**Background**

Small fabrication and repair shops weld and grind at places that have no fume ducting. They need a mobile downdraft welding table with a built-in extractor: a bench that draws fume down through its work surface, cleans the air and returns it to the room. We expect to sell about 400 a year.

**Goals**

- Work surface of at least 1,150 × 750 mm. Pieces 15 mm across must not fall through.
- Work of up to 125 kg, set down anywhere on the surface, neither tips nor damages the table.
- At least 900 m³/h drawn through the surface, from clean filters until a change is due. The machine signals when that is.
- Returned air filtered to H13 (EN 1822). Sparks must not reach the fine filter.
- Screening at the back and both sides, at least 400 mm high at the back.
- One person changes the filters from the front and handles nothing over 10 kg. Fallen grit can be cleared weekly.
- No more than 80 dB(A) at the operator.

**Constraints**

- At most 1,600 mm long. It must pass a door 1,100 mm wide and 2,000 mm high.
- At most 230 kg. It is moved empty, by hand, on level concrete, and stands still in use. People will push on the screens: allow 200 N sideways at their top.
- The only service is an earthed 230 V, 50 Hz, 16 A socket.
- Welding current of up to 200 A returns from the work without using the machine's frame or protective earth.
- The running fan is out of reach to ISO 13857, also with the filters out. Opening the filter space stops it.
- Dry indoor use, with steel spatter and grinding dust.

The maker is a general metalwork firm with cutting, forming, machining, welding and coating. Its usual subcontractors cast, mould, forge, extrude, spin, plate, wind springs and convert rubber and foam. Catalogue parts come from trade suppliers.

# The design

## What the air and the work ask for

900 m³/h is 0.25 m³/s. Fine filters are changed at about 600 Pa. The passages take roughly another 300 Pa, so the fan must give about 900 Pa.

The worst place for 125 kg is a corner of the worktop, 663 mm from the middle lengthways and 433 mm forward. With a machine of about 200 kg, one wheel lifts, two others carry about 41 and 80 kg, and the nearest takes the remaining 204 kg, or 2.0 kN, reckoned at the swivel axes; wheels that trail inward add up to a tenth. That load sizes the castors and their seats.

## Stacking table, filters and fan

| Question | Chosen | Alternative | Why it loses |
|---|---|---|---|
| Place of the extractor | Under the table | Beside it | 1,150 + 664 mm cabinet = 1,814 mm, over 1,600 |
| Structure | Folded, welded shells | Inner frame of 40 × 40 × 3 tube | 11.6 m at 3.3 kg/m adds 38 kg, to about 241 kg; the airtight skin is still needed |
| Filters | Replaceable panels | Pulse-cleaned cartridges | They need compressed air |
| Motor speed | 2,800 rpm, 300 mm wheel | 1,400 rpm | The same tip speed needs a 600 mm wheel, with 32 mm a side left for its scroll |
| Work surface | Sheet with small holes | Half-open grating | 0.1 Pa across it; the air would go straight to the outlets |
| Main filter's seal | Under its clean face | On its dirty face | The door would then close off clean space, and its leaks would bypass the filter |

A fan cabinet 485 mm high, a filter cabinet of 534 mm and a tray of 93 mm stand on an 88 mm base. This puts the work at 1,200 mm. That is high, and comes from a deep filter above an upright fan; whether it suits the shops is still to be asked of the buyer.

## Spreading the suction and stopping the sparks

The worktop is 1,326 × 851 mm, of 2.5 mm steel left bare, since an arc on zinc would make fume of its own. It has 336 holes of 10 mm. The return lug's bolts fill two. The other 334 have 262 cm², so, edge gaps aside, the air passes at 9.5 m/s and loses at least its 54 Pa of velocity pressure. Three outlets of 516 × 82 mm pass it on at 2 m/s, or 2 Pa. The holes therefore govern the spread.

Four ribs carry the worktop between its rows of holes. Windows in them let the air move sideways. A pan roofs each outlet, and a 25 mm upstand round it holds grit back. A metal mesh, a G4 prefilter and the H13 filter follow.

## Sealing a filter that slides in

A gasket dragged along its seat would tear. The main filter therefore slides in on two hangers, 5 mm clear of the deck. Four cams on two lever shafts lower it and squeeze the gasket from 12 to between 8 and 9 mm. Four springs lift it again.

A filter that isn't home keeps the levers from coming down. A bar on the door strikes a lever left up.

## The fan

A 300 mm wheel at 2,800 rpm has a tip speed of 44 m/s. At 0.4 ρu² it gives about 930 Pa. We estimate 1,050 m³/h when the filters are due, still to be tested. Eight backward-curved blades are welded between disc and shroud. The inlet cone enters the shroud with a 2.5 mm gap.

The 24 kg unit stands on four rubber mounts of 70 N/mm each: √(280,000/24)/2π = 17 Hz, well below the 47 Hz of running. The outgoing air meets foam linings, passes the motor and leaves through slots at the back.

## Carrying the corners and the screens

The base is 6 mm S355, with ears for the castors. The front castors lie 48 mm ahead of the side walls, so gussets lead their load back. Doublers stiffen all four corners.

A push of 200 N at a side screen's knee acts 495 mm up its sloping stay: 99 N m / 804 mm³ = 123 MPa in a 25 × 15 × 2 tube with rounded corners. The stay stands on a 25 × 12 mm post, bolted deep in the tray's corner.

## Pieces and how they are made

At 400 a year, programs and simple tools suit better than press dies. Folds have an inside radius of one thickness, and tabs and slots locate the welded parts.

| Pieces | Material | Process |
|---|---|---|
| Cabinets, decks, tray, ribs, screens, door | DC01, 1.5 and 2 mm | Laser, folding, welding, powder coat |
| Base plate, gussets, doublers, motor plate | S355, 3 to 6 mm | Laser; doublers folded |
| Worktop | DC01, bare, 2.5 mm | Punching, folding |
| Lifting frame, hangers, pans | Galvanised DX51D, 1 to 3 mm | Laser, folding |
| Shroud, inlet cone | DC01, 1.5 mm | Spinning, drilling |
| Impeller disc, blades | S235, 3 and 2 mm | Laser; blades rolled |
| Impeller hub | S235 | Turning, broaching |
| Clamp levers and lugs, latch keepers, return lug, hinge plates, post brackets | S235, 3 to 5 mm | Laser; levers, lugs and keepers folded; hinge plates tapped |
| Posts, stays, clamp shafts, cams | S235 bar and tube | Sawing, drilling; shafts also milled |
| Lifting hooks | S235 rod, 8 mm | Bending, zinc |
| Lifting springs | Spring steel | Coiling, zinc |
| Control plate | Stainless 304, 2 mm | Laser |
| Seals, linings | Foam | Die cutting |

We buy the motor, castors, filters, rubber mounts, hinges, latches, switchgear, pressure switch, lamp and fasteners.

## Building from the floor up

1. Weld and coat the cabinets, tray, screens and door, with threads and earth points masked.
2. Fit castors, linings and electrics to the lower cabinet.
3. Build the fan unit aside, slide it in along its rails and bolt its mounts from below.
4. Bolt on the filter cabinet over its gasket. Fit clamps, springs, hangers, lifting frame and filters, then the front cover and door.
5. Bolt on the tray and screens. Lay in the pans and the worktop.
6. Test earth, rotation, current, flow and lamp.

## Checking against the brief

| Target | Verdict |
|---|---|
| Surface 1,150 × 750 mm | Met: 1,326 × 851; 1,269 long beside the return lug |
| 15 mm pieces stay up | Met: 10 mm holes, 2 mm edge gap |
| 125 kg doesn't tip it | Met, statically: 178 kg × 9.81 × 0.311 m = 543 N m holds against 125 × 9.81 × 0.352 = 432 |
| 125 kg does no damage | Missed while heavy work on one small foot may dent the sheet between the ribs; the rest to be tested |
| 900 m³/h until the change | To be tested; estimate 1,050 |
| Signal | Met: pressure switch, set to 600 Pa across the filters, and red lamp |
| H13; sparks kept off | Filter class met: H13 panel; leakage past its gasket and the spark path to be tested |
| Screens | Met: 470 mm at the back, against 400; the sides fall to 117 at the front |
| 200 N on the screens | Tipping missed with 125 kg at one end, and too close with it at the front edge, where 519 N m holds against 501; strength to be tested: 123 MPa in the stay and about 150 in the post if they carry it alone, but bolts, bracket and welds aren't worked out |
| Filter change, 10 kg | Met: 8.1 kg clean, which leaves 1.9 kg for dust; from the front |
| Grit cleared weekly | Missed: the worktop and the pans lift out, but 23 kg is too heavy a weekly lift until the worktop is divided |
| 80 dB(A) | To be tested |
| Length; door | Met: 1,400 of 1,600 long, 940 of 1,100 wide, 1,670 of 2,000 high |
| 230 kg | Met as drawn: 178 kg specified; our sum of the pieces is nearer 203, to be weighed. Whether the larger base and stiffer worktop keep within the 27 kg left is to be checked |
| Moved by hand, stands still | Moving not fully shown: four swivel castors, each for 150 kg rolling, bear the 203 kg, but the push that starts it on 60 mm wheels is to be measured. Standing still missed: the two brakes hold the wheels, not the swivels, so the rear can sway 58 mm, and the front is free to swing round it; all four castors must lock both, and a type that does so at this load and height is to be chosen |
| 16 A socket | Met: 4.8 A running; the run-up, about 20 A for 7 s, is too short to trip a 16 A breaker. Whether the machine's own 8 A breaker bears it is to be tested |
| 200 A return | Current path missed once the coating wears: bolted lug, but the worktop lies on coated supports with no other insulation; heating to be tested |
| Fan out of reach | Met: the blades lie 89 mm below 8 mm slots, and the shroud's smooth throat is exposed from 73 mm, where 20 is asked; slots 10 mm wide would ask 80 and miss it by 7 |
| Fan stops on opening | Switch fitted; run-down to be tested |
| 400 a year | The processes suit it; the hours each machine takes, at about eight a week, are to be worked out |
| Spatter and grinding dust | Motor IP55, in cleaned air; control box closed by a gasketed plate, which faces the shop; how long coating and seals last is to be tested |

Some weak spots remain:

- With 125 kg at one end, an outward pull of about 90 N at table height, or 65 N at the top of a screen, uses up the tipping margin. Heavy work belongs over the cabinet. Castors 480 mm from the middle lengthways and 370 mm across, on a longer and wider base to be worked out, would stand the 200 N push: 178 × 9.81 × 0.451 = 788 N m against 125 × 9.81 × 0.212 + 200 × 1.67 = 594 at an end, and 178 × 9.81 × 0.341 = 595 against 125 × 9.81 × 0.092 + 200 × 1.67 = 447 at the front.
- Heavy work on one small foot may dent the sheet between the ribs. It needs stiffening there, to be worked out for 125 kg.
- The worktop weighs 23 kg, a heavy weekly lift even with two hooks. It should be cut crossways into three, about 8 kg each before stiffening, all linked to the return lug. How the cut edges are stiffened between the ribs, and how links for 200 A come apart by hand, is to be worked out.
- Worn coating on the ribs would open a path for welding current. Heat-proof insulating strips must lie along the worktop's edges and under it, raising it above the rim, which is now level with it and touches overhanging work. The heads of the screens' screws stand 7.7 mm above the rim. A worktop raised just past them is still stopped lengthways by the ends of its 25 mm lips, but these meet the coated end rims, where worn coating would open the same path. The strips' thickness and insulated stops there are to be worked out.
- The cabinet mustn't be rolled with its front cover off, because the cover braces the jambs.

## Still too short a stance

The model that follows has none of these changes yet. Castors and their base, insulating strips, the stiffer sheet and the divided worktop all hold up its release.

design.py (build123d, millimetres) builds the pieces and their assembly, and ends with product, the parts list, where each made piece names the folder of its shop programs. Its other words: bodies: what moves as one, the first standing still; joins: how the copies of a body hold; joints: a tree, each at 0 in the pose drawn; stops: copies that meet at the end of a range; followers: pushed along until they touch; rolls: how it runs on the floor; springs: their two ends; order: each copy with the way it comes from, and how far; show: about six seconds of the product at work; along: threaded on before the wire is fixed; carries: the load of its use; yearly: how many are made in a year; spec: the ratings, loads, sizes and flows of such a product; drives: what moves each axis; tools: tool points with their payload; harnesses: wires and cables with their ends, holds and runs, cut to length. Part 1 of 5:

FILE: design.py
"""Mobile downdraft welding table: a fan cabinet, a filter cabinet and a suction table, stacked on four castors."""

from collections import namedtuple
from functools import cache
from math import acos, asin, atan2, cos, degrees, hypot, radians, sin, sqrt, tan

from build123d import *


# ---------------------------------------------------------------- sizes
SHEET, DECK, PLATE = 1.5, 2, 3  # every fold has an inside radius of one thickness
SEAM = 0.2  # between folded edges that are welded
CLEAR = {4: 4.5, 5: 5.5, 6: 6.6, 8: 9, 10: 11}
CLINCH = {4: (5.4, 7.9, 2), 5: (6.4, 8.7, 2), 6: (8.7, 11, 4)}  # hole, body, height
WELD_NUT_HOLE, PEG_W = 10.5, 6  # DIN 929 M8; a tab that stands in a round hole and is plug welded
Washer = namedtuple("Washer", "bore d t")
WASHER = {6: Washer(6.4, 12, 1.6), 10: Washer(10.5, 20, 2), 12: Washer(13, 24, 2.5)}  # ISO 7089
LOCK_WASHER = {6: Washer(6.5, 10.8, 1.8), 8: Washer(8.7, 16.6, 2.5)}  # DIN 25201 wedge pairs
TOOTH_WASHER = {5: Washer(5.3, 10, 0.8), 6: Washer(6.4, 11, 0.9), 8: Washer(8.4, 15, 1)}  # DIN 6798 A, done up
CONTACT_WASHER = Washer(8.2, 18, 1.4)  # NF E 25-511 M8
LEVER_WASHER, PLATE_SPACER = Washer(5.3, 15, 1.2), Washer(4.3, 8, 1.5)

# Castors and base
CASTOR_X, CASTOR_Y, CASTOR_H, CASTOR_TRAIL = 340, 326, 82, 29
CASTOR_PLATE, CASTOR_PLATE_T, CASTOR_BOLTS = 60, 2.5, 44
WHEEL_D, WHEEL_W, TYRE_T, AXLE_D, PEDAL_PIN = 60, 26, 5, 8, 6
TYRE_KEY = (8, 1.5)  # wide, high; the rib that holds a tyre on its wheel
FORK_HALF, FORK_TOP, FORK_T = 17, 67, 3
PEDAL_PIVOT, PEDAL_SHOE, SHOE_R = (56, 57), (66, 31), 2.5  # behind the swivel axis, above the floor
BASE_T, EAR_X, EAR_Y, EAR_R, EAR_BLEND = 6, (298, 373), (281, 358), 3, 30
BASE_WINDOW, BASE_WINDOW_Y, BASE_WINDOW_R, FLOOR_LAP, FLOOR_R = (540, 480), 15, 40, 12, 10
GUSSET_X, GUSSET_T, GUSSET_REACH, GUSSET_H, GUSSET_TOE, GUSSET_TOP = 326.5, 5, 33, 110, 30, 12
GUSSET_TAB, DOUBLER_LEGS = (14, 3), (60, 28)  # long, deep; on a side wall, across it

# Cabinets
HALF_W, FACE_Y, FRONT_Y, BACK_Y = 332, -316, -278, 316
MID_Y = (FRONT_Y + BACK_Y) / 2
FAN_Z, FAN_H, FILTER_H = CASTOR_H + BASE_T, 485, 534
FILTER_Z = FAN_Z + FAN_H
JAMB, TOP_FLANGE, FOOT_FLANGE = 30, 30, 60
JOINT_BOLTS = [(x, MID_Y + y) for x in (-314, 314) for y in (-210, 0, 210)]
GASKET_INSET, GASKET_W, GASKET_T, SEAL_R = TOP_FLANGE + 2, 16, 2.5, 3
GASKET_SIZE = (2 * (HALF_W - GASKET_INSET), BACK_Y - FRONT_Y - 2 * GASKET_INSET)
GASKET_WINDOW = [side - 2 * GASKET_W for side in GASKET_SIZE]
COVER_SCREWS, COVER_FOOT_SHORT = [(x, -296) for x in (-260, 0, 260)], 24
VENT_SLOT, VENT_PITCH, VENT_COUNT, VENT_Z = (60, 8), (70, 15), (7, 14), 135
LINING_T, COVER_LINING, SIDE_LINING, BACK_LINING = 12, (600, 440), (540, 390), (480, 165)
COVER_LINING_Z, SIDE_LINING_Z, BACK_LINING_AT = 235, 260, (-20, 385)  # their middles, above the cabinet's foot

# Fan, 2800 rpm, anticlockwise from above; about 930 Pa at 1000 m3/h, where the passages take 280 and clean filters 300
FAN_DECK_Z, FAN_DECK_NOSE, FAN_DECK_LIP = FILTER_Z - SHEET - DECK, -311, 12
MOTOR_Z, MOTOR_LENGTH, MOTOR_D, MOTOR_NECK_D, MOTOR_NECK_L = 395, 255, 138, 124, 40
COWL_D, COWL_L, COWL_SLOT, COWL_SLOTS, COWL_CIRCLE, FINS, FIN = 158, 70, (36, 6), 16, 80, 28, (12, 3)
MOTOR_BOX, MOTOR_BOX_Z, MOTOR_BOX_REACH, MOTOR_LID, MOTOR_LID_SCREWS = 92, -100, 118, 4, 76
ROTOR_D, ROTOR_SPAN, JOURNAL_D, JOURNAL_L = 72, (-147, -63), 25, 200
B5_RIM, B5_T, B5_SPIGOT, B5_SPIGOT_H, B5_CIRCLE, B5_HOLE = 200, 12, 130, 3.5, 165, 12  # IEC 80 B5
SHAFT_D, SHAFT_L, SHAFT_TAPPED, KEY_W, KEY_L, KEY_SUNK, KEY_PROUD = 19, 40, 18, 6, 32, 3.5, 2.8  # IEC 80 shaft, DIN 6885 key
MOTOR_PLATE_X, MOTOR_PLATE_Y, MOTOR_PLATE_T, MOTOR_PLATE_R = (-276, 210), (-200, 250), 4, 10
SLING_HOLES, SLING_D = [(-250, 205), (135, -170), (135, 215)], 25
SCROLL_Z = MOTOR_Z + MOTOR_PLATE_T
SCROLL_CENTRE, SCROLL_TONGUE = (12, 12), 238  # of the first arc; degrees at which it starts
SCROLL_ARCS = ((190, 360 - SCROLL_TONGUE), (215, 90), (240, 90))  # inside radius, angle
SCROLL_FLAT, SCROLL_NOSE_R, SCROLL_CHEEK, SCROLL_OUTLET = 10, 12, 30, 180
HUB_D, HUB_L, HUB_FLANGE_D, HUB_FLANGE_Z, HUB_FLANGE_T, PULLER_CIRCLE = 38, 41, 76, 12, 8, 58
SHAFT_WASHER_D, CHAMFER, HUB_RELIEF = 32, 0.5, (2, 0.5)  # wide, deep
IMPELLER_D, EYE_D, SHROUD_R, SHROUD_NECK = 300, 184, 15, 8
BLADES, BLADE_H, BLADE_R, BLADE_FROM, BLADE_TO, BLADE_ANGLE = 8, 64, 235, 95, 147, 25
DISC_PEGS, SHROUD_PEGS = (4, 19), (10, 20)  # degrees along the blade
BLADE_TOE, BLADE_RAKE = 6, 7  # above its toe the leading edge leans back so many degrees of the blade's arc, to where the shroud is flat
DISC_Z = MOTOR_Z + HUB_FLANGE_Z + HUB_FLANGE_T
CONE_GAP, CONE_R, CONE_H, CONE_RIM_D, CONE_CIRCLE, CONE_SCREWS, CONE_HOLE = 2.5, 40, 50, 348, 326, 6, 8
CONE_THROAT, CONE_TURN = EYE_D / 2 - CONE_GAP - SHEET, 180 / CONE_SCREWS  # its screws lie between the guard's
CONE_MOUTH = CONE_THROAT + CONE_R
CONE_Z = DISC_Z + PLATE + BLADE_H + SHEET + SHROUD_R + CONE_H  # the cone's neck fills the shroud's
SCROLL_H, LID_RIM, FAN_OPENING = CONE_Z - SHEET - SCROLL_Z, 8, IMPELLER_D + 6
CONNECTOR_W, CONNECTOR_FREE, CONNECTOR_D, CONNECTOR_BITE = 18, 30, 296, 0.3
GUARD_SLOT, GUARD_WEB = (58, 8), 3
PIPE_D, PIPE_WALL, PIPE_GRIP, STUB = 6, 1, 0.1, 20
CLEAN_TAP, DIRTY_TAP, HOSE_PASS, NIPPLE_L = (260, 225), (240, 298), (240, 160), 2 * STUB + DECK  # in the fan deck, in the shelf, through the fan deck
PIPE_END, PIPE_R = (225, 600), 15  # of the dirty side's pipe, under the sealing deck, as y and z

FAN_RAIL_X, MOUNT_Y = (-210, 180), (-175, 195)
MOUNT_D, MOUNT_H, MOUNT_PLATE, MOUNT_STUD, MOUNT_BOSS = 30, 24, 2, 20, (13, 9)  # as loaded; its boss across, high
FAN_RAIL, FAN_RAIL_Y, RAIL_LEG_Y, RAIL_TAB = (50, 16), (-274, BACK_Y - 2 * SHEET), -270, 16  # wide, high; from, to
SNUBBER_D, SNUBBER_H, SNUBBER_CORE, SNUBBER_TAPPED, SNUBBER_GAP = 18, 34, 13, 16, 8  # they catch the plate before a mount's rubber, at 13 of sway, reaches its rail
MOUNT_STOP_D = 40
SNUBBER_Y = (-128, MOUNT_Y[1] + (MOUNT_D + MOUNT_STOP_D) / 2)
FAN_RAIL_Z = MOTOR_Z - MOUNT_H - DECK

# Filters, EN 15805 face, and their decks
FILTER_W, FILTER_L, FILTER_RIM, FILTER_PLAY = 592, 490, 20, 2
FRAME_T, POTTING, FILTER_OUT = 1, 2, 560
MAIN_H, MAIN_PLEATS, MAIN_PACK, PRE_H, PRE_PLEATS, PRE_PACK = 292, 54, 250, 48, 18, 44
MESH_H, MESH_PITCH, MESH_BAR = 25, 12, 2
MAIN_RIM, MAIN_SEAL_W, MAIN_SEAL, MAIN_SEAL_SET = 30, 15, 12, 8  # its gasket lies on the clean face; shelf and deck give up to 0.7 under the cams, which leaves it squeezed 27%
PULL, PULL_WIRE = (120, 30), 6  # wide, proud
SILL_H, SILL_FOOT, SHELF_H, RAIL_H, RAIL_LIP, HEADER_H, DECK_RIM = 46, 50, 409, 20, 12, 36, 20
WINDOW, SHELF_WINDOW, ROOF_WINDOW, WINDOW_R = (520, 420), (520, 440), (560, 490), 10
SILL_Z, PRE_Z = FILTER_Z + SILL_H, FILTER_Z + SHELF_H
MAIN_Z = SILL_Z + MAIN_SEAL_SET
MAIN_PACK_Z, MAIN_TOP = MAIN_Z + (MAIN_H - MAIN_PACK) / 2, MAIN_Z + MAIN_H
GUIDE_L, GUIDE_H, GUIDE_LEAD, STOP_L = 480, 40, (32, 8), 240  # its lead-in: long, wide
GUIDE_X, GUIDE_Y, MAIN_GUIDE_Z, PRE_GUIDE_Z = FILTER_W / 2 + FILTER_PLAY, 10, 790, PRE_Z + 42  # the guides' edges and middles

# Filter clamps: the main filter slides in on the hangers of a sprung frame, with its gasket 5 clear of the deck. Two levers bring the frame 11 down
# and press the filter on its seat, as its weight and the air do too. All that the door closes thus lies ahead of that filter
CLAMP_X, CLAMP_SHAFT_D, CLAMP_SHAFT_L, CLAMP_FLAT, CAM_D, CAM_THROW, CAM_T, CAM_PAST = 286, 12, 500, 4, 45, 12, 8, 6
CLAMP_Z = MAIN_TOP + PLATE + CAM_D / 2 + CAM_THROW * cos(radians(CAM_PAST))
LEVER_L, LEVER_W, LEVER_T, LEVER_BOSS, LEVER_GRIP, LEVER_GAP = 160, 16, 4, 26, 44, 2
LEVER_Y = MID_Y - FILTER_L / 2 - LEVER_GAP  # its back, which passes only a filter that is home
CAM_BORE, CLAMP_FLAT_L, CLAMP_TAPPED, CLAMP_DRILLED = CLAMP_SHAFT_D + 0.2, LEVER_T, 16, 20.5
LIFT_W, LIFT_END, LIFT_SIDE, LIFT_WINDOW, LIFT_PLAY = FILTER_W + 2 * SHEET, 36, 24, (545, 445), 1
LUG_W, LUG_NOSE, LUG_FOOT, LUG_STUDS, LUG_STUD_Y, END_FLOAT = 36, 14, 30, 18, 21, 0.25
LUG_REACH, LUG_H = FILTER_L / 2 - PLATE - LIFT_PLAY, PRE_Z - DECK - CLAMP_Z
CAM_Y = LUG_REACH - PLATE - WASHER[12].t - END_FLOAT - CAM_T / 2
HANGER_X, HANGER_L, HANGER_BAR, HANGER_LEDGE, HANGER_SLACK, HANGER_FLARE = LIFT_W / 2 + SHEET, 540, 36, 15, 2, (14, 30)  # its lead-in: long, degrees
HANGER_ARM, HANGER_TAB, HANGER_SCREW, HANGER_GUIDE_L = (160, FILTER_L / 2 - LUG_FOOT), (32, 25), (170, 15), 510  # from, to; wide, proud; as y and z
SPRING_D, SPRING_WIRE, SPRING_COILS, SPRING_FREE, SPRING_SET, SPRING_PEG = 18, 1.6, 9, 70, 32, (6, 8.7, 8)  # 64 N each, and 45 released, under 120 N of frame and filter
TAB_RELIEF = 10  # between a hanger's tab and its arm, with a round end
SPRING_X, SPRING_Y, SPRING_Z = 312, HANGER_ARM[0] - TAB_RELIEF - HANGER_TAB[0] / 2, MAIN_GUIDE_Z + GUIDE_H / 2

# Door
DOOR_Z, DOOR_H, DOOR_D = 583, 514, 34
DOOR_GAP = FRONT_Y - FACE_Y - DOOR_D
DOOR_SEAL_T, DOOR_SEAL_W, DOOR_SEAL_INSET, DOOR_SEAL_FOOT = 6, 10, 8, 20
LINER_PLAY, LINER_FOOT = 0.5, 12  # all round in the door's pan
DOOR_BAR, DOOR_BAR_Z = (340, 32, 20), PRE_Z - RAIL_H - LEVER_W / 2  # long, proud, foot
DOOR_SWITCH_AT, DOOR_SWITCH, DOOR_SWITCH_BUSH = (-280, 592), (32, 16, 45), 12  # in the sill, below the latches and the seal, as x and z; wide, high, long
PLUNGER_D, PLUNGER_TRAVEL, PLUNGER_SPARE = 7, 4, 1.5  # pressed in by the shut door
PLUNGER_MAKES = 2.5  # its contact is open once the door's edge is 1.6 ajar, while the seal still bears
DOOR_SWITCH_NOSE, DOOR_SWITCH_NUT = 4.4, (14, 2)  # the length of its bush; across flats, thick
STRAP_JAMB_AT, STRAP_DOOR_AT, STRAP_TIE = (318, 945), (275, 945), 45  # the earth strap's studs above the main filter, as x and z, and from the door's stud to its tie
STRAP_LOOP = (308, -258, 835)  # the strap hangs in a loop through here, behind the jamb
HINGE_AXIS, HINGE_Z, HINGE_H = (355, -280), (657, 1014), 55
HINGE_LEAF, HINGE_T, HINGE_SCREW_Y, HINGE_SCREWS, KNUCKLE_D, KNUCKLE_H = 26, 6, 13, 30, 12, 8
HINGE_EDGE_R, HINGE_WASHER = 2.5, Washer(6.1, KNUCKLE_D, 1)
HINGE_PLATE, HINGE_PLATE_T, HINGE_PAD_W = (29, 80), 5, 42  # behind the door's leaves, and the cabinet's
KNUCKLE_X = HINGE_AXIS[0] - HALF_W
DOOR_SWING = 360 - 2 * degrees(atan2(HINGE_LEAF, KNUCKLE_X - HINGE_T))  # until the leaves meet
LATCH_X, LATCH_Z, LATCH_D, LATCH_FLATS, LATCH_RIM = -282, (665, 1022), 22, 20, 37
LATCH_HOLE, LATCH_HOLE_FLATS, COAT_ROOM = 22.5, 20.2, 0.2  # the standard hole of a quarter-turn latch, and how much larger it is cut for the powder coat
LINER_HOLE, LATCH_SEAL_D, LATCH_SEAL_BORE = 42, 54, 19.6  # a socket for the latch's nut passes the liner
KEEPER_H, KEEPER_LAND, KEEPER_RAMP, KEEPER_HEEL, KEEPER_TAB = 7, 10, 6, 12, (8, 2)  # its ramp and its heel in degrees
LATCH_REACH = FRONT_Y + SHEET + KEEPER_H - FACE_Y
TONGUE_L, TONGUE_W, TONGUE_T = 40, 18, 4
KEY_X, KEY_Z, KEY_TIP, BOW, BOW_WIRE = -298, 807, 45, (41, 30), 5
BIT_PIN, BIT_BARREL, BITS = 5, 9, (14, 2, 9)  # double-bit drive 5; the bits' span, thickness and length
HOOK_W, HOOK_R, HOOK_T, HOOK_H, HOOK_PAD = 16, 10, 2, 15, 27

# Controls on the right side, as y and z
PANEL_AT, PANEL_SIZE, PANEL_SCREW_INSET = (130, 279), (255, 214), 10
PANEL_SCREWS = [(PANEL_AT[0] + a * (PANEL_SIZE[0] / 2 - PANEL_SCREW_INSET), PANEL_AT[1] + b * (PANEL_SIZE[1] / 2 - PANEL_SCREW_INSET)) for a in (-1, 1) for b in (-1, 1)]
SWITCH_AT, SWITCH_PLATE, SWITCH_SCREWS, SWITCH_TAPPED, SWITCH_HOLE, LAMP_AT = (67, 282), 58, 36, 9.5, 10, (175, 282)
LAMP_HOLE, LAMP_NOTCH = 22.5, (3.2, 24.1)  # IEC 60947-5-1
GLAND_AT, GLAND_HOLE, GLAND_THREAD_L = (290, 116), 20.5, 10
RATING_AT, RATING_SIZE, RATING_T = (-198, 163), (146, 140), 0.5
PANEL_WINDOW, PANEL_WINDOW_R, BOX_SIZE, BOX_D, BOX_FLANGE = (215, 174), 8, (262, 222), 110, 18
BOX_X = HALF_W - SHEET - BOX_D + SHEET  # the floor inside the box
RAIL_AT, RAIL_L, RAIL_SCREWS, BREAKER_Y, TERMINAL_Y, TERMINAL_W = (150, 235), 140, 124, 112, 160, 6
MODULE, TERMINAL, END_STOP = (18, 80, 40, 45, 66), (TERMINAL_W, 56, 22, 32, 46), (8, 46, 22, 16, 28)  # width, length, shoulder, nose, height; DIN 43880 module
CONTACTOR_Y = BREAKER_Y + MODULE[0]
POLE_ENTRY, COIL_ENTRY, TERMINAL_ENTRIES, ENTRY_D, ENTRY_DEPTH = 28, 12, (10, 34), 4.8, 2  # above the rail
TERMINAL_LEVELS, TERMINAL_CAGE = list(zip((TERMINAL[1] / 2, TERMINAL[3] / 2), TERMINAL_ENTRIES)), 8  # each level's half length and height
CAPACITOR_AT, SENSOR_AT, SENSOR_SCREWS, EARTH_AT, PANEL_EARTH_AT = (55, 342), (175, 322), 96, (226, 272), (222, 250)
BOX_GLANDS, BOX_GLAND_X, CABLE_D = (190, 228), 280, 9  # motor, supply
PILOT_AT, PILOT_TIES, PILOT_D, PILOT_HOLE = (260, 100), [(235, -110), (250, 0)], 5.4, 12.5  # the door switch's cable, through deck and box and on the deck, as x and y
SILL_TIES = [(x, -180) for x in (-165, -20, 125)]  # it crosses the fan deck behind the sill, below the sealing deck
HOSE_X, HOSE_PITCH, HOSE_D, GROMMET_HOLE, PORT_H = 255, 30, 8, 12, 50
CABLE_CLIPS, CLIP_REACH, CLIP_W, CLIP_T = [(235, -20), (235, 90)], 13, 12, 1.5  # on the floor, as x and y
TIE_AT, TIE_MOUNT, RING_T = (300, 130), (19, 5), 1  # on the box's bottom, as x and y
PLATE_LOOP = [(275, 240, 270), (300, 235, 205), (315, 150, 210)]  # the control plate's earth wire is stowed through here
LOOM_TIES, HOSE_TIES = [(80, 288), (134, 288)], [(180, 470), (235, 470)]  # on the box's floor and on the right wall, as y and z

# Table
TABLE_L, TABLE_W, TRAY_H, RIM, REAR_RIM = 1400, 940, 93, 35, 50
TRAY_Z = FILTER_Z + FILTER_H
TOP_Z = TRAY_Z + TRAY_H
TOP_PLAY, TOP_LIP, TOP_Y = 2, 25, (RIM - REAR_RIM) / 2
TOP_L, TOP_W = TABLE_L - 2 * (RIM + TOP_PLAY), TABLE_W - RIM - REAR_RIM - 2 * TOP_PLAY
TOP_T, TOP_HOLE, TOP_PITCH, TOP_COUNT = 2.5, 10, (54, 59), (24, 14)
RIB_Y, RIB_FLANGE = [TOP_Y + row * TOP_PITCH[1] for row in (-4, -1, 2, 5)], 24  # between rows of holes
RIB_H, RIB_WINDOW, RIB_PITCH, RIB_WINDOWS = TRAY_H - SHEET - TOP_T, (120, 45), 165, 8
END_FOOT, RIB_TAB, LEDGE = 20, 9, (62, 20)
# Three outlets spread the air over the spark mesh at 2.2 m/s. Each has an upstand that keeps grit in the tray, and a pan above it
OUTLET_Y, OUTLET = [(a + b) / 2 for a, b in zip(RIB_Y, RIB_Y[1:])], (516, 82)
COLLAR_SIZE, COLLAR_H, COLLAR_POST, COLLAR_POST_X = (540, 106), 25, (20, 52), 230  # a post: wide, high
BAFFLE_SIZE, BAFFLE_T, BAFFLE_LIP, BAFFLE_HOLE = (600, 146), 1, 15, 8
RETURN_AT = (TOP_PITCH[0] * (TOP_COUNT[0] - 1) / 2, TOP_Y - 2 * TOP_PITCH[1])  # between two holes of the worktop, behind the right screen
RETURN_LUG, RETURN_T, RETURN_BACK, RETURN_HOLE_H = (85, 42, 50), 4, 27, 32  # wide, foot, high; from its bolts to its back
LIFTER_D, LIFTER_R, LIFTER_TOE, LIFTER_TURN, LIFTER_SHANK, LIFTER_GRIP = 8, 12, 14, 100, 60, 90  # the worktop's lifting hooks
LIFTERS_AT = [(-160, 950), (-20, 950)]  # they hang on the left wall, as y and z
SCREEN_H, NOSE_H, KNEE_Y, SCREEN_FLANGE, SCREEN_LIP = 470, 117, -135, 30, 23
CORNER_Y = TABLE_W / 2 - REAR_RIM
SCREEN_SCREW_X, SCREEN_HOLE = TABLE_L / 2 - 17, 7
SIDE_SCREWS = [-425 + 200 * k for k in range(5)]
BACK_SCREWS, BACK_SCREW_Y = [164 * k for k in range(-4, 5)], 434
CORNER_SCREWS = [37 + 132 * k for k in range(4)]
STAY_W, STAY_H, STAY_WALL, STAY_R, STAY_DEPTH = 25, 15, 2, 3, 21  # its back lies so far behind the screen's edge
POST_T, POST_SUNK, POST_BOLTS, POST_PLAY, POST_NOTCH = 12, 88, (40, 76), 1, 36  # its end and its bolts, below the rim
POST_BRACKET_W, POST_BRACKET_T, STAY_VENT, STAY_VENT_AT = 58, 4, 5, 12
POST_X, POST_Y = TABLE_L / 2 - SCREEN_FLANGE + SHEET + SEAM + STAY_W / 2, STAY_DEPTH - TABLE_W / 2

X, Y, Z = Vector(1, 0, 0), Vector(0, 1, 0), Vector(0, 0, 1)
ON, UNDER = (Align.CENTER, Align.CENTER, Align.MIN), (Align.CENTER, Align.CENTER, Align.MAX)


# ---------------------------------------------------------------- features
def aim(point, way):
    """The place at a point whose z runs along way."""
    return Plane(point, z_dir=way).location


def on_right(at, x=HALF_W):
    """The place at y, z on a face that looks to the right; its x runs to the rear, its y upward."""
    return Plane.YZ.offset(x).location * Pos(*at)


def ring_of(diameter, count, start=0):
    return [(diameter / 2 * cos(radians(start + 360 * k / count)), diameter / 2 * sin(radians(start + 360 * k / count))) for k in range(count)]


def square_of(side):
    return [(a * side / 2, b * side / 2) for a in (-1, 1) for b in (-1, 1)]


def corners(u0, u1, v0, v1):
    """A rectangle whose sides are LOW, RIGHT, HIGH and LEFT, in that order."""
    return [(u0, v0), (u1, v0), (u1, v1), (u0, v1)]


LOW, RIGHT, HIGH, LEFT = range(4)

# One fold of a flange: its outside length, 90 or -90 degrees, and how far it stops short of each end of its side.
Leg = namedtuple("Leg", "length turn short", defaults=(90, (None, None)))


def flange(root, legs, spans, t):
    """Folds that follow each other. root has x along the edge, y off the sheet and z through it; a span is the start and end of the bend, of the flat's root and of its tip."""
    solids = []
    for k, (leg, (bend, foot, tip)) in enumerate(zip(legs, spans)):
        hinge = Axis(root.from_local_coords((0, 0, 2 * t if leg.turn > 0 else -t)), root.x_dir * (1 if leg.turn > 0 else -1))
        section = Face(Wire.make_polygon([root.from_local_coords((x, 0, z)) for x, z in corners(*bend, 0, t)]))
        solids.append(Solid.revolve(section, abs(leg.turn), hinge))
        root = Plane(hinge.position + (root.origin - hinge.position).rotate(Axis((0, 0, 0), hinge.direction), abs(leg.turn)), root.x_dir, root.z_dir.rotate(Axis((0, 0, 0), root.x_dir), leg.turn))
        flat = leg.length - 2 * t * (1 if k == len(legs) - 1 else 2)
        outline = [(foot[0], 0), (foot[1], 0), (tip[1], flat), (tip[0], flat)]
        solids.append(Solid.extrude(Face(Wire.make_polygon([root.from_local_coords(p) for p in outline])), root.z_dir * t))
        root = Plane(root.from_local_coords((0, flat)), root.x_dir, root.z_dir)
    return solids


def folded(plane, outline, flanges, t=SHEET):
    """A sheet whose outside lies on plane, in outside sizes, with flanges {side: legs} folded toward the plane's z.
    Flanges that meet close corner to corner for the weld, and their lips are mitred."""
    points, n = [Vector(p) for p in outline], len(outline)
    ways = [(points[(k + 1) % n] - points[k]).normalized() for k in range(n)]
    back = [2 * t * (k in flanges) for k in range(n)]
    turns = [radians(ways[k - 1].get_angle(ways[k])) for k in range(n)]
    web = [points[k] + (ways[k] * back[k - 1] - ways[k - 1] * back[k]) / sin(turns[k]) for k in range(n)]
    with BuildPart() as part:
        with BuildSketch(plane):
            Polygon(*web, align=None)
        extrude(amount=t)
        for side, legs in flanges.items():
            spans = []
            for k, leg in enumerate(legs):
                ends = []
                for corner, neighbour, way, short in ((side, (side - 1) % n, 1, leg.short[0]), ((side + 1) % n, (side + 1) % n, -1, leg.short[1])):
                    end = ((web[corner] if short is None else points[corner]) - web[side]).dot(ways[side]) + way * (short or 0)
                    other, slope = flanges.get(neighbour, []), tan(turns[corner] / 2)
                    if short is None and other and k == 0:
                        ends.append((end + way * SEAM, *[end - way * (t * slope - SEAM / 2)] * 2))
                    elif short is None and other and leg.turn > 0:
                        mitre = (leg.length - 2 * t) * slope * (len(other) > k)
                        ends.append((end + way * SEAM, end + way * SEAM, end + way * (SEAM + mitre)))
                    else:
                        ends.append((end, end, end))
                spans.append(list(zip(*ends)))
            add(flange(Plane(plane.from_local_coords(web[side]), plane.origin - plane.from_local_coords(ways[side]), plane.z_dir), legs, [[(-a, -b) for a, b in span] for span in spans], t))
    return part.part


def drill(points, way, d, depth=4):
    """Holes through the sheet at these points."""
    with Locations(*[aim(p, way) for p in points]):
        Hole(d / 2, depth)


def windows(points, size, depth=4):
    """Openings with round corners through a level sheet at these points."""
    with BuildPart() as punch:
        Box(*size, 2 * depth)
        fillet(punch.edges().filter_by(Axis.Z), WINDOW_R)
    with Locations(*points):
        add(punch.part, mode=Mode.SUBTRACT)


def turned(profile):
    """A round part from its half section (r, z)."""
    with BuildPart() as part:
        with BuildSketch(Plane.XZ):
            Polygon(*profile, align=None)
        revolve(axis=Axis.Z)
    return part.part


def walk(start, heading, path):
    """The point and direction at which each step begins, and at the end; path has lengths and (radius, angle) turns to the left, or to the right if the angle is negative."""
    marks = [(Vector(start), X.rotate(Axis.Z, heading))]
    for step in path:
        here, way = marks[-1]
        if isinstance(step, tuple):
            radius, angle = step
            spoke = way.rotate(Axis.Z, -90 if angle > 0 else 90) * radius
            marks.append((here - spoke + spoke.rotate(Axis.Z, angle), way.rotate(Axis.Z, angle)))
        else:
            marks.append((here + way * step, way))
    return marks


def alongside(start, heading, path, offset):
    """The edges that run at a distance to the right of a path."""
    marks = walk(start, heading, path)
    points = [here + way.rotate(Axis.Z, -90) * offset for here, way in marks]
    return [Edge.make_tangent_arc(a, way, b) if isinstance(step, tuple) else Edge.make_line(a, b) for a, b, (_, way), step in zip(points, points[1:], marks, path)]


def band(start, heading, path, t):
    """The section of a rolled or spun sheet whose left face runs along a path."""
    left, right = (alongside(start, heading, path, offset) for offset in (0, t))
    face = Face(Wire([*left, Edge.make_line(left[-1] @ 1, right[-1] @ 1), *right, Edge.make_line(left[0] @ 0, right[0] @ 0)]))
    return face if face.normal_at().Z > 0 else -face


def peg_hole(t):
    return round(hypot(PEG_W, t) + SEAM, 1)


# ---------------------------------------------------------------- fasteners
HEXAGON = {4: (7, 3.2), 5: (8, 4.7), 6: (10, 5.2), 8: (13, 6.8), 10: (16, 8.4)}  # across flats, nut height


@cache
def make_dome_screw(d, length, head, height, socket):
    """ISO 7380 with a hexagon socket, or ISO 7045 with a cross recess."""
    rim = height * (0.15 if socket else 0.45)
    with BuildPart() as part:
        with BuildSketch(Plane.XZ):
            with BuildLine():
                Polyline((0.25 * head, height), (0, height), (0, -length), (d / 2, -length), (d / 2, 0), (head / 2, 0), (head / 2, rim))
                RadiusArc((head / 2, rim), (0.25 * head, height), -0.6 * head)
            make_face()
        revolve(axis=Axis.Z)
        with BuildSketch(Plane.XY.offset(height)):
            if socket:
                RegularPolygon(socket / 2, 6, major_radius=False)
            else:
                Rectangle(d, 0.2 * d)
                Rectangle(0.2 * d, d)
        extrude(amount=-0.6 * height, mode=Mode.SUBTRACT)
    return part.part


def make_button_screw(d, length):
    return make_dome_screw(d, length, *{4: (7.6, 2.2, 2.5), 5: (9.5, 2.75, 3), 6: (10.5, 3.3, 4)}[d])


def make_pan_screw(d, length):
    return make_dome_screw(d, length, *{4: (8, 3.1), 6: (12, 4.6)}[d], None)


@cache
def make_countersunk_screw(d, length):
    with BuildPart() as part:
        add(turned([(0, 0), (0, -length), (d / 2, -length), (d / 2, -0.62 * d), (1.12 * d, 0)]))
        with BuildSketch():
            RegularPolygon(0.3 * d, 6, major_radius=False)
        extrude(amount=-0.4 * d, mode=Mode.SUBTRACT)
    return part.part


@cache
def make_bolt(d, length):
    with BuildPart() as part:
        with BuildSketch():
            RegularPolygon(HEXAGON[d][0] / 2, 6, major_radius=False)
        extrude(amount={5: 3.5, 6: 4, 8: 5.3, 10: 6.4}[d])
        Cylinder(d / 2, length, align=UNDER)
    return part.part


@cache
def make_nut(d, flats=None, height=None, collar=0):
    """A hexagon nut; with a collar, a nylon-insert nut."""
    flats, height = flats or HEXAGON[d][0], height or HEXAGON[d][1]
    with BuildPart() as part:
        with BuildSketch():
            RegularPolygon(flats / 2, 6, major_radius=False)
        extrude(amount=height)
        Cylinder(0.45 * flats, height + collar, align=ON)
        Hole(d / 2)
    return part.part


def make_lock_nut(d):
    return make_nut(d, collar=0.3 * d)


@cache
def make_weld_nut():
    """DIN 929 M8."""
    with BuildPart() as part:
        add(make_nut(8, 14, 6.5))
        Cylinder(WELD_NUT_HOLE / 2 - 0.05, 0.9, align=UNDER)
        Hole(4)
    return part.part


@cache
def make_clinch_nut(d):
    shank, body, height = CLINCH[d]
    return turned([(d / 2, -0.9), (shank / 2, -0.9), (shank / 2, 0), (body / 2, 0), (body / 2, height), (d / 2, height)])


@cache
def make_tube(bore, outside, length):
    """A washer, or with no bore a stud."""
    return turned(corners(bore / 2, outside / 2, 0, length))


# ---------------------------------------------------------------- castors and base
CASTORS = [(-CASTOR_X, -CASTOR_Y), (CASTOR_X, -CASTOR_Y), (-CASTOR_X, CASTOR_Y), (CASTOR_X, CASTOR_Y)]
CASTOR_SCREWS = [(x + a, y + b) for x, y in CASTORS for a, b in square_of(CASTOR_BOLTS)]
AXLE = (CASTOR_TRAIL, WHEEL_D / 2)


def pedal_travel():
    """Degrees until the shoe lies on the tread."""
    shoe, wheel = Vector(PEDAL_SHOE) - Vector(PEDAL_PIVOT), Vector(AXLE) - Vector(PEDAL_PIVOT)
    closed = acos((shoe.length**2 + wheel.length**2 - (WHEEL_D / 2 + SHOE_R) ** 2) / (2 * shoe.length * wheel.length))
    return shoe.get_angle(wheel) - degrees(closed)


@cache
def make_castor_plate():
    with BuildPart() as part:
        with BuildSketch(Plane.XY.offset(CASTOR_H)):
            RectangleRounded(CASTOR_PLATE, CASTOR_PLATE, 6)
            with Locations(*square_of(CASTOR_BOLTS)):
                Circle(CLEAR[6] / 2, mode=Mode.SUBTRACT)
        extrude(amount=-CASTOR_PLATE_T)
        add(turned([(0, 69), (6, 69), (6, 76), (20, 76), (23, CASTOR_H - CASTOR_PLATE_T), (0, CASTOR_H - CASTOR_PLATE_T)]))  # upper race and king pin
    return part.part


@cache
def make_castor_fork(braked):
    tail = [(35, 22), (35, 44), (44, 51), (62, 51), (62, FORK_TOP)] if braked else [(40, 22), (40, FORK_TOP)]
    with BuildPart() as part:
        with Locations((0, 0, FORK_TOP)):
            Box(70, 2 * FORK_HALF, 50, align=(Align.MIN, Align.CENTER, Align.MAX))
            Cone(FORK_HALF - 1, 25, 24, align=UNDER)
        with BuildSketch(Plane.XZ) as side:
            Polygon((-26, FORK_TOP), (-26, 62), (-4, 45), (23, 22), *tail, align=None)
            fillet(side.vertices().group_by(Axis.Y)[0], 4 if braked else 8)
        extrude(amount=30, both=True, mode=Mode.INTERSECT)
        with Locations((-12, 0, FORK_TOP - FORK_T)):
            Box(90, 2 * (FORK_HALF - FORK_T), 60, align=(Align.MIN, Align.CENTER, Align.MAX), mode=Mode.SUBTRACT)
        add(turned([(6.05, FORK_TOP), (25, FORK_TOP), (24, 70.5), (24, 73), (21, 76), (6.05, 76)]))  # lower race
        if braked:
            with Locations((55, 0, FORK_TOP)):
                Box(18, 2 * (FORK_HALF - FORK_T), 2 * FORK_T, mode=Mode.SUBTRACT)
        for (x, z), pin, head in [(AXLE, AXLE_D, 12)] + [(PEDAL_PIVOT, PEDAL_PIN, 9)] * braked:
            half = [(pin / 2, FORK_HALF), (head / 2, FORK_HALF), (head / 2 - 2, FORK_HALF + 2.5), (0, FORK_HALF + 2.5)]
            with Locations(aim((x, 0, z), Y)):
                add(turned([(r, -h) for r, h in half[::-1]] + half))
    return part.part


def wheel_disc(r, edge):
    """A hub, a web and a rim of radius r, whose edges are rounded."""
    w, rim = WHEEL_W / 2, WHEEL_D / 2 - TYRE_T - 3
    with BuildPart() as part:
        with BuildSketch(Plane.XZ) as section:
            half = [(AXLE_D / 2 + 0.1, w + 0.5), (8, w + 0.5), (9, w - 6), (rim - 1, w - 6), (rim, w), (r, w)]
            Polygon(*[(a, -b) for a, b in half], *half[::-1], align=None)
            fillet(section.vertices().group_by(Axis.X)[-1], edge)
        revolve(axis=Axis.Z)
    return part.part


@cache
def make_castor_wheel():
    r, (wide, high) = WHEEL_D / 2 - TYRE_T, TYRE_KEY
    with BuildPart() as part:
        add(wheel_disc(r, 0.5))
        add(turned(corners(r - high, r + high, -wide / 2, wide / 2)))
    return part.part


@cache
def make_castor_tyre():
    with BuildPart() as part:
        Cylinder(WHEEL_D / 2, WHEEL_W - 1)
        fillet(part.edges().filter_by(GeomType.CIRCLE), TYRE_T - 0.5)
        Hole(WHEEL_D / 2 - TYRE_T)
        Cylinder(WHEEL_D / 2 - TYRE_T + TYRE_KEY[1], TYRE_KEY[0], mode=Mode.SUBTRACT)
    return part.part


@cache
def make_brake_castor_wheel():
    return wheel_disc(WHEEL_D / 2, 6)


@cache
def make_pedal():
    (px, pz), (sx, sz) = PEDAL_PIVOT, PEDAL_SHOE
    with BuildPart() as part:
        with BuildSketch(Plane.XZ):
            Polygon((40, FORK_TOP), (49, FORK_TOP), (px - 4, pz - 4), (sx - 2, sz + 12), (sx - 1.5, sz), (sx + 1.5, sz), (px + 11, pz - 8), (76, 72), (40, 72), align=None)
            with Locations(PEDAL_SHOE):
                Circle(SHOE_R)
            with Locations(PEDAL_PIVOT):
                Circle(PEDAL_PIN / 2 + 0.1, mode=Mode.SUBTRACT)
        extrude(amount=FORK_HALF - FORK_T - 0.5, both=True)
        with BuildSketch(Plane.XY.offset(70)):
            with Locations((71, 0)):
                RectangleRounded(50, 26, 5)
        extrude(amount=8)
        with Locations(*[(x, 0, 78) for x in range(72, 92, 6)]):
            Box(2, 30, 2, mode=Mode.SUBTRACT)  # grip grooves
    return part.part


def make_base_plate():
    (x0, x1), (y0, y1) = EAR_X, EAR_Y
    with BuildPart() as part:
        with BuildSketch() as plan:
            Rectangle(2 * HALF_W, 2 * BACK_Y)
            with GridLocations(x0 + x1, y0 + y1, 2, 2):
                Rectangle(x1 - x0, y1 - y0)
            fillet([v for v in plan.vertices() if abs(v.X) < x1 - 1 and abs(v.Y) < y1 - 1], EAR_BLEND)
            fillet([v for v in plan.vertices() if abs(v.X) > x1 - 1 or abs(v.Y) > y1 - 1], EAR_R)
            with Locations((0, BASE_WINDOW_Y)):
                RectangleRounded(*BASE_WINDOW, BASE_WINDOW_R, mode=Mode.SUBTRACT)
            with Locations(*[(x, FRONT_Y - GUSSET_TAB[0] / 2) for x in (-GUSSET_X, GUSSET_X)]):  # slots for the gussets' tabs
                Rectangle(GUSSET_T + SEAM, GUSSET_TAB[0] + SEAM, mode=Mode.SUBTRACT)
        extrude(amount=BASE_T)
        drill(CASTOR_SCREWS, Z, CLEAR[6], BASE_T)
        drill(COVER_SCREWS, Z, CLEAR[5], BASE_T)
        drill([(x, RAIL_LEG_Y + DECK / 2) for x in FAN_RAIL_X], Z, peg_hole(DECK), BASE_T)
    return part.part


@cache
def make_castor_gusset():
    """It stands in front of a jamb, y = 0, and leads a front castor's load into the wall. Its tab is plug welded from below"""
    long, deep = GUSSET_TAB
    with BuildPart() as part:
        with BuildSketch(Plane.YZ):
            Polygon((0, -deep), (0, GUSSET_H), (-GUSSET_TOP, GUSSET_H), (-GUSSET_REACH, GUSSET_TOE), (-GUSSET_REACH, 0), (-long, 0), (-long, -deep), align=None)
        extrude(amount=GUSSET_T / 2, both=True)
    return part.part


DOUBLER_H = 2 * (GLAND_AT[1] - FAN_Z)


@cache
def make_corner_doubler():
    """It lies in a corner of the walls, and spreads a castor's load. Its hole takes a plug weld, or at the right rear the cord's gland"""
    on_side, across = DOUBLER_LEGS
    with BuildPart() as part:
        add(folded(Plane.YZ, corners(0, on_side, -DOUBLER_H / 2, DOUBLER_H / 2), {LEFT: [Leg(across)]}, PLATE))
        drill([(0, BACK_Y - 2 * SHEET - GLAND_AT[0], 0)], X, GLAND_HOLE + 0.5)
    return part.part


CLIP_STUDS = [(x - CLIP_REACH, y) for x, y in CABLE_CLIPS]


def make_floor():
    """It closes the base plate's window, and takes the motor cable's clips"""
    with BuildPart() as part:
        with BuildSketch():
            with Locations((0, BASE_WINDOW_Y)):
                RectangleRounded(*[side + 2 * FLOOR_LAP for side in BASE_WINDOW], FLOOR_R)
        extrude(amount=SHEET)
        drill(CLIP_STUDS, Z, 5)
    return part.part


# ---------------------------------------------------------------- fan cabinet; heights from its foot
LEFT_WALL, BACK_WALL = Plane.YZ.offset(-HALF_W), Plane.XZ.offset(SHEET - BACK_Y)
INNER_X = HALF_W - 2 * SHEET  # where a wall's bends begin


def cabinet_side(height, foot):
    """The left wall, flanged inward at front, top and rear, and at the foot if that is bolted down."""
    flanges = {LEFT: [Leg(JAMB)], HIGH: [Leg(TOP_FLANGE)], RIGHT: [Leg(JAMB)]} | ({LOW: [Leg(foot)]} if foot else {})
    with BuildPart() as part:
        add(folded(LEFT_WALL, corners(FRONT_Y, BACK_Y, 0, height), flanges))
        drill([(x, y, z) for x, y in JOINT_BOLTS for z in [height] + [0] * bool(foot)], Z, CLEAR[8])
    return part.part


def cabinet_back(height, foot):
    """It laps inside the sides' rear flanges; its own flanges lie between theirs."""
    between = lambda width: (INNER_X - HALF_W + width + SEAM,) * 2
    flanges = {HIGH: [Leg(TOP_FLANGE - SHEET, short=between(TOP_FLANGE))]} | ({LOW: [Leg(foot - SHEET, short=between(foot))]} if foot else {})
    return folded(BACK_WALL, corners(-INNER_X, INNER_X, 0, height), flanges)


def make_fan_side_left():
    return cabinet_side(FAN_H, None)


def make_fan_side_right():
    with BuildPart() as part:
        add(mirror(cabinet_side(FAN_H, None), Plane.YZ, mode=Mode.PRIVATE))
        with BuildSketch(Plane.YZ.offset(HALF_W)):
            with Locations((PANEL_AT[0], PANEL_AT[1] - FAN_Z)):
                RectangleRounded(*PANEL_WINDOW, PANEL_WINDOW_R)
        extrude(amount=-SHEET, mode=Mode.SUBTRACT)
        drill([(HALF_W, y, z - FAN_Z) for y, z in PANEL_SCREWS], X, CLINCH[4][0])
        drill([(HALF_W, GLAND_AT[0], GLAND_AT[1] - FAN_Z)], X, GLAND_HOLE)
    return part.part


def make_fan_back():
    with BuildPart() as part:
        add(cabinet_back(FAN_H, None))
        with BuildSketch(BACK_WALL):  # air outlet
            with Locations((0, VENT_Z)):
                with GridLocations(*VENT_PITCH, *VENT_COUNT):
                    SlotOverall(*VENT_SLOT)
            with Locations(*[(x, FAN_RAIL_Z + DECK / 2 - FAN_Z) for x in FAN_RAIL_X]):  # slots for the fan rails' tabs
                Rectangle(RAIL_TAB + SEAM, DECK + SEAM)
        extrude(amount=SHEET, mode=Mode.SUBTRACT)
    return part.part


GUARD_HOLES = [(x, MID_Y + y) for x, y in ring_of(CONE_CIRCLE, CONE_SCREWS)]
MOUNTS = [(x, y) for x in FAN_RAIL_X for y in MOUNT_Y]
SNUBBERS = [(x, y) for y in SNUBBER_Y for x in FAN_RAIL_X]
TONGUE_X = HALF_W - JAMB - SEAM  # a deck's front fold lies between the jambs


def make_fan_deck():
    """It parts the fan's suction from its outlet, and reaches forward under the cover's top flange. Its top is z = 0"""
    with BuildPart() as part:
        add(folded(Plane.XY.reverse(), corners(-TONGUE_X, TONGUE_X, -MID_Y, -FAN_DECK_NOSE), {HIGH: [Leg(FAN_DECK_LIP)]}, DECK))
        with BuildSketch():
            Polygon(*corners(-INNER_X, INNER_X, FRONT_Y + 2 * SHEET, BACK_Y - 3 * SHEET), align=None)
        extrude(amount=-DECK)
        drill([(0, MID_Y)], Z, FAN_OPENING)
        drill(GUARD_HOLES, Z, CLINCH[6][0])
        drill(JOINT_BOLTS, Z, WELD_NUT_HOLE)
        drill(COVER_SCREWS, Z, CLINCH[5][0])
        drill([HOSE_PASS], Z, GROMMET_HOLE)
        drill([CLEAN_TAP], Z, PIPE_D + SEAM)
        drill([PILOT_AT], Z, PILOT_HOLE)
    return part.part


@cache
def make_fan_rail():
    """A channel in which two of the fan's mounts slide home over their bolt holes. They stand on its flat, 8 clear of its edges"""
    (width, height), back = FAN_RAIL, FAN_RAIL_Y[1]
    with BuildPart() as part:
        add(folded(Plane.XY, corners(-width / 2, width / 2, *FAN_RAIL_Y), {LEFT: [Leg(height)], RIGHT: [Leg(height)]}, DECK))
        with Locations((0, back)):
            Box(RAIL_TAB, SHEET, DECK, align=(Align.CENTER, Align.MIN, Align.MIN))
        drill([(0, MID_Y + y) for y in MOUNT_Y + SNUBBER_Y], Z, CLEAR[8])
        drill([(0, RAIL_LEG_Y + DECK / 2)], Z, peg_hole(DECK))
    return part.part


@cache
def make_mount_stop():
    """It lies under a rear snubber, and meets only the steel foot of the mount that slides in"""
    with BuildPart() as part:
        Cylinder(MOUNT_STOP_D / 2, SHEET, align=ON)
        Hole(CLEAR[8] / 2)
    return part.part


@cache
def make_snubber_core():
    """The steel pin of a rubber-covered stop, tapped M8"""
    r, core = SNUBBER_D / 2, SNUBBER_CORE / 2
    return turned([(4, 0), (r, 0), (r, MOUNT_PLATE), (core, MOUNT_PLATE), (core, SNUBBER_H), (0, SNUBBER_H), (0, SNUBBER_TAPPED), (4, SNUBBER_TAPPED)])


@cache
def make_snubber_rubber():
    return turned(corners(SNUBBER_CORE / 2, SNUBBER_D / 2, MOUNT_PLATE, SNUBBER_H))

@cache
def make_rail_leg():
    """It props a fan rail's front end, and is pegged into rail and base"""
    (width, depth), height = FAN_RAIL, FAN_RAIL_Z - FAN_Z
    half = width / 2 - 2 * DECK
    with BuildPart() as part:
        add(folded(Plane((0, 0, 0), -X, Y), corners(-half, half, 0, height), {LEFT: [Leg(depth)], RIGHT: [Leg(depth)]}, DECK))
        with Locations((0, DECK / 2, height / 2)):
            Box(PEG_W, DECK, height + 2 * SHEET)
    return part.part


FRONT_FACE = Plane((0, FACE_Y, 0), -X, Y)


def make_front_cover():
    """Its foot stops short of the gussets and castor screws; there its face runs on down to the base."""
    depth = FRONT_Y - FACE_Y - 0.5
    with BuildPart() as part:
        add(folded(FRONT_FACE, corners(-HALF_W, HALF_W, 0, FAN_H), {LOW: [Leg(depth, short=(COVER_FOOT_SHORT,) * 2)], RIGHT: [Leg(depth)], HIGH: [Leg(depth)], LEFT: [Leg(depth)]}))
        with BuildSketch(FRONT_FACE):
            for way in (-1, 1):
                Polygon(*corners(*sorted((way * (HALF_W - COVER_FOOT_SHORT + SHEET), way * (INNER_X - SHEET))), 0, 2 * SHEET), align=None)
        extrude(amount=SHEET)
        drill([(x, y, FAN_H) for x, y in COVER_SCREWS], Z, CLEAR[5])
        drill(COVER_SCREWS, Z, CLINCH[5][0])
    return part.part


def lining(width, height):
    """Flame-retardant acoustic foam"""
    with BuildPart() as part:
        Box(width, height, LINING_T, align=ON)
    return part.part


def make_cover_lining():
    return lining(*COVER_LINING)


def make_side_lining():
    return lining(*SIDE_LINING)


def make_back_lining():
    return lining(*BACK_LINING)


@cache
def make_sensing_nipple():
    """It takes the pressure behind the filters to a hose"""
    with BuildPart() as part:
        Cylinder(PIPE_D / 2, NIPPLE_L, align=ON)
        Hole(PIPE_D / 2 - PIPE_WALL)
    return part.part


PIPE_PATH = [DIRTY_TAP[1] - PIPE_END[0] - PIPE_R, (PIPE_R, 90), PRE_Z + STUB - PIPE_END[1] - PIPE_R]


def make_sensing_pipe():
    """It takes the pressure ahead of the filters down to a hose, and is seal welded through shelf and sealing deck"""
    with BuildPart() as part:
        with BuildSketch(Plane.YZ):
            Circle(PIPE_D / 2)
            Circle(PIPE_D / 2 - PIPE_WALL, mode=Mode.SUBTRACT)
        sweep(path=Wire(alongside((0, 0), 0, PIPE_PATH, 0)))
    return part.part


def make_pipe_filter():
    """A sintered cap that keeps grit out of the dirty side's pipe, whose end is z = 0"""
    r = (PIPE_D - PIPE_GRIP) / 2
    return turned([(r, -14), (6, -14), (6, 2), (5, 2), (5, 20), (0, 20), (0, 18), (2, 18), (2, 0), (r, 0)])


@cache
def make_gasket():
    """It lies in the step inside the top flanges, and is squeezed by two fifths where they bear"""
    with BuildPart() as part:
        with BuildSketch():
            with Locations((0, MID_Y)):
                RectangleRounded(*GASKET_SIZE, SEAL_R)
                RectangleRounded(*GASKET_WINDOW, SEAL_R, mode=Mode.SUBTRACT)
        extrude(amount=GASKET_T)
    return part.part


# ---------------------------------------------------------------- fan, about its own axis
MOTOR_BOLTS = ring_of(B5_CIRCLE, 4, 45)
PULLER_HOLES = ring_of(PULLER_CIRCLE, 2, 90)
MOTOR_GLAND = (MOTOR_BOX / 2 + 24, 16 - MOTOR_BOX_REACH, MOTOR_BOX_Z)


def make_motor_case():
    """IEC 80 B5, with the flange's seat at z = 0."""
    rim, spigot, neck, frame, cowl, cowl_z = B5_RIM / 2, B5_SPIGOT / 2, MOTOR_NECK_D / 2, MOTOR_D / 2, COWL_D / 2, COWL_L - MOTOR_LENGTH
    lid = Plane.XZ.offset(MOTOR_BOX_REACH).shift_origin((0, -MOTOR_BOX_REACH, MOTOR_BOX_Z))
    with BuildPart() as part:
        add(turned([(0, -MOTOR_LENGTH), (cowl - 13, -MOTOR_LENGTH), (cowl, 15 - MOTOR_LENGTH), (cowl, cowl_z),  # cowl
                    (frame, cowl_z), (frame, -MOTOR_NECK_L - 5), (neck, -MOTOR_NECK_L), (neck, -B5_T),  # frame
                    (rim, -B5_T), (rim, 0), (spigot, 0), (spigot, B5_SPIGOT_H), (spigot - 8, B5_SPIGOT_H), (spigot - 8, -2), (0, -2)]))  # flange
        with BuildSketch(Plane.XY.offset(cowl_z)):  # cooling fins
            with PolarLocations(cowl - FIN[0] / 2, FINS):
                Rectangle(*FIN)
        extrude(amount=-cowl_z - MOTOR_NECK_L - 10)
        with BuildSketch(lid):  # terminal box
            RectangleRounded(MOTOR_BOX, MOTOR_BOX, 8)
        extrude(amount=MOTOR_BOX / 2 - MOTOR_BOX_REACH)
        with BuildSketch(lid):
            RectangleRounded(MOTOR_BOX + 2, MOTOR_BOX + 2, 9)
        extrude(amount=MOTOR_LID)
        with Locations(lid.offset(MOTOR_LID)):
            with Locations(*square_of(MOTOR_LID_SCREWS)):
                add(make_pan_screw(4, 12))
        with Locations(aim(MOTOR_GLAND, X)):
            Cylinder(12, 25, align=UNDER)
        with BuildSketch(Plane.XY.offset(-MOTOR_LENGTH)):  # air inlet of the cowl
            with PolarLocations(COWL_CIRCLE / 2, COWL_SLOTS):
                SlotOverall(*COWL_SLOT)
        extrude(amount=8, mode=Mode.SUBTRACT)
        Hole(JOURNAL_D / 2, JOURNAL_L)
        add(turned(corners(0, ROTOR_D / 2 + 0.3, ROTOR_SPAN[0] - 3, ROTOR_SPAN[1] + 3)), mode=Mode.SUBTRACT)
        drill(MOTOR_BOLTS, Z, B5_HOLE, B5_T)
    return part.part


def make_motor_shaft():
    r, journal, rotor, (low, high) = SHAFT_D / 2 - 0.005, JOURNAL_D / 2 - 0.05, ROTOR_D / 2, ROTOR_SPAN
    with BuildPart() as part:
        add(turned([(0, -JOURNAL_L), (journal, -JOURNAL_L), (journal, low), (rotor, low), (rotor, high), (journal, high), (journal, 0), (r, 0), (r, SHAFT_L - 1), (r - 1, SHAFT_L), (0, SHAFT_L)]))
        drill([(0, 0, SHAFT_L)], Z, 6, SHAFT_TAPPED)
        with Locations((SHAFT_D / 2 - KEY_SUNK, 0, SHAFT_L / 2)):
            add(make_shaft_key(), mode=Mode.SUBTRACT)
    return part.part


@cache
def make_shaft_key():
    with BuildPart() as part:
        with BuildSketch(Plane.YZ):
            SlotOverall(KEY_L, KEY_W, rotation=90)
        extrude(amount=KEY_W)
    return part.part


def make_motor_plate():
    with BuildPart() as part:
        with BuildSketch() as plan:
            Polygon(*corners(*MOTOR_PLATE_X, *MOTOR_PLATE_Y), align=None)
            fillet(plan.vertices(), MOTOR_PLATE_R)
            with Locations(*SNUBBERS):
                Circle(SNUBBER_D / 2 + SNUBBER_GAP, mode=Mode.SUBTRACT)
            with Locations(*SNUBBERS[2:]):  # open to the rear, to slide over those snubbers
                Rectangle(SNUBBER_D + 2 * SNUBBER_GAP, MOUNT_STOP_D, align=(Align.CENTER, Align.MIN), mode=Mode.SUBTRACT)
        extrude(amount=MOTOR_PLATE_T)
        drill([(0, 0)], Z, B5_SPIGOT + 0.3)  # IEC 80 B5; masked against the powder coat
        drill(MOTOR_BOLTS, Z, CLEAR[10])
        drill(MOUNTS, Z, CLEAR[8])
        drill(SLING_HOLES, Z, SLING_D)
        drill([peg.position for peg in SCROLL_PEGS], Z, peg_hole(SHEET), MOTOR_PLATE_T)
    return part.part
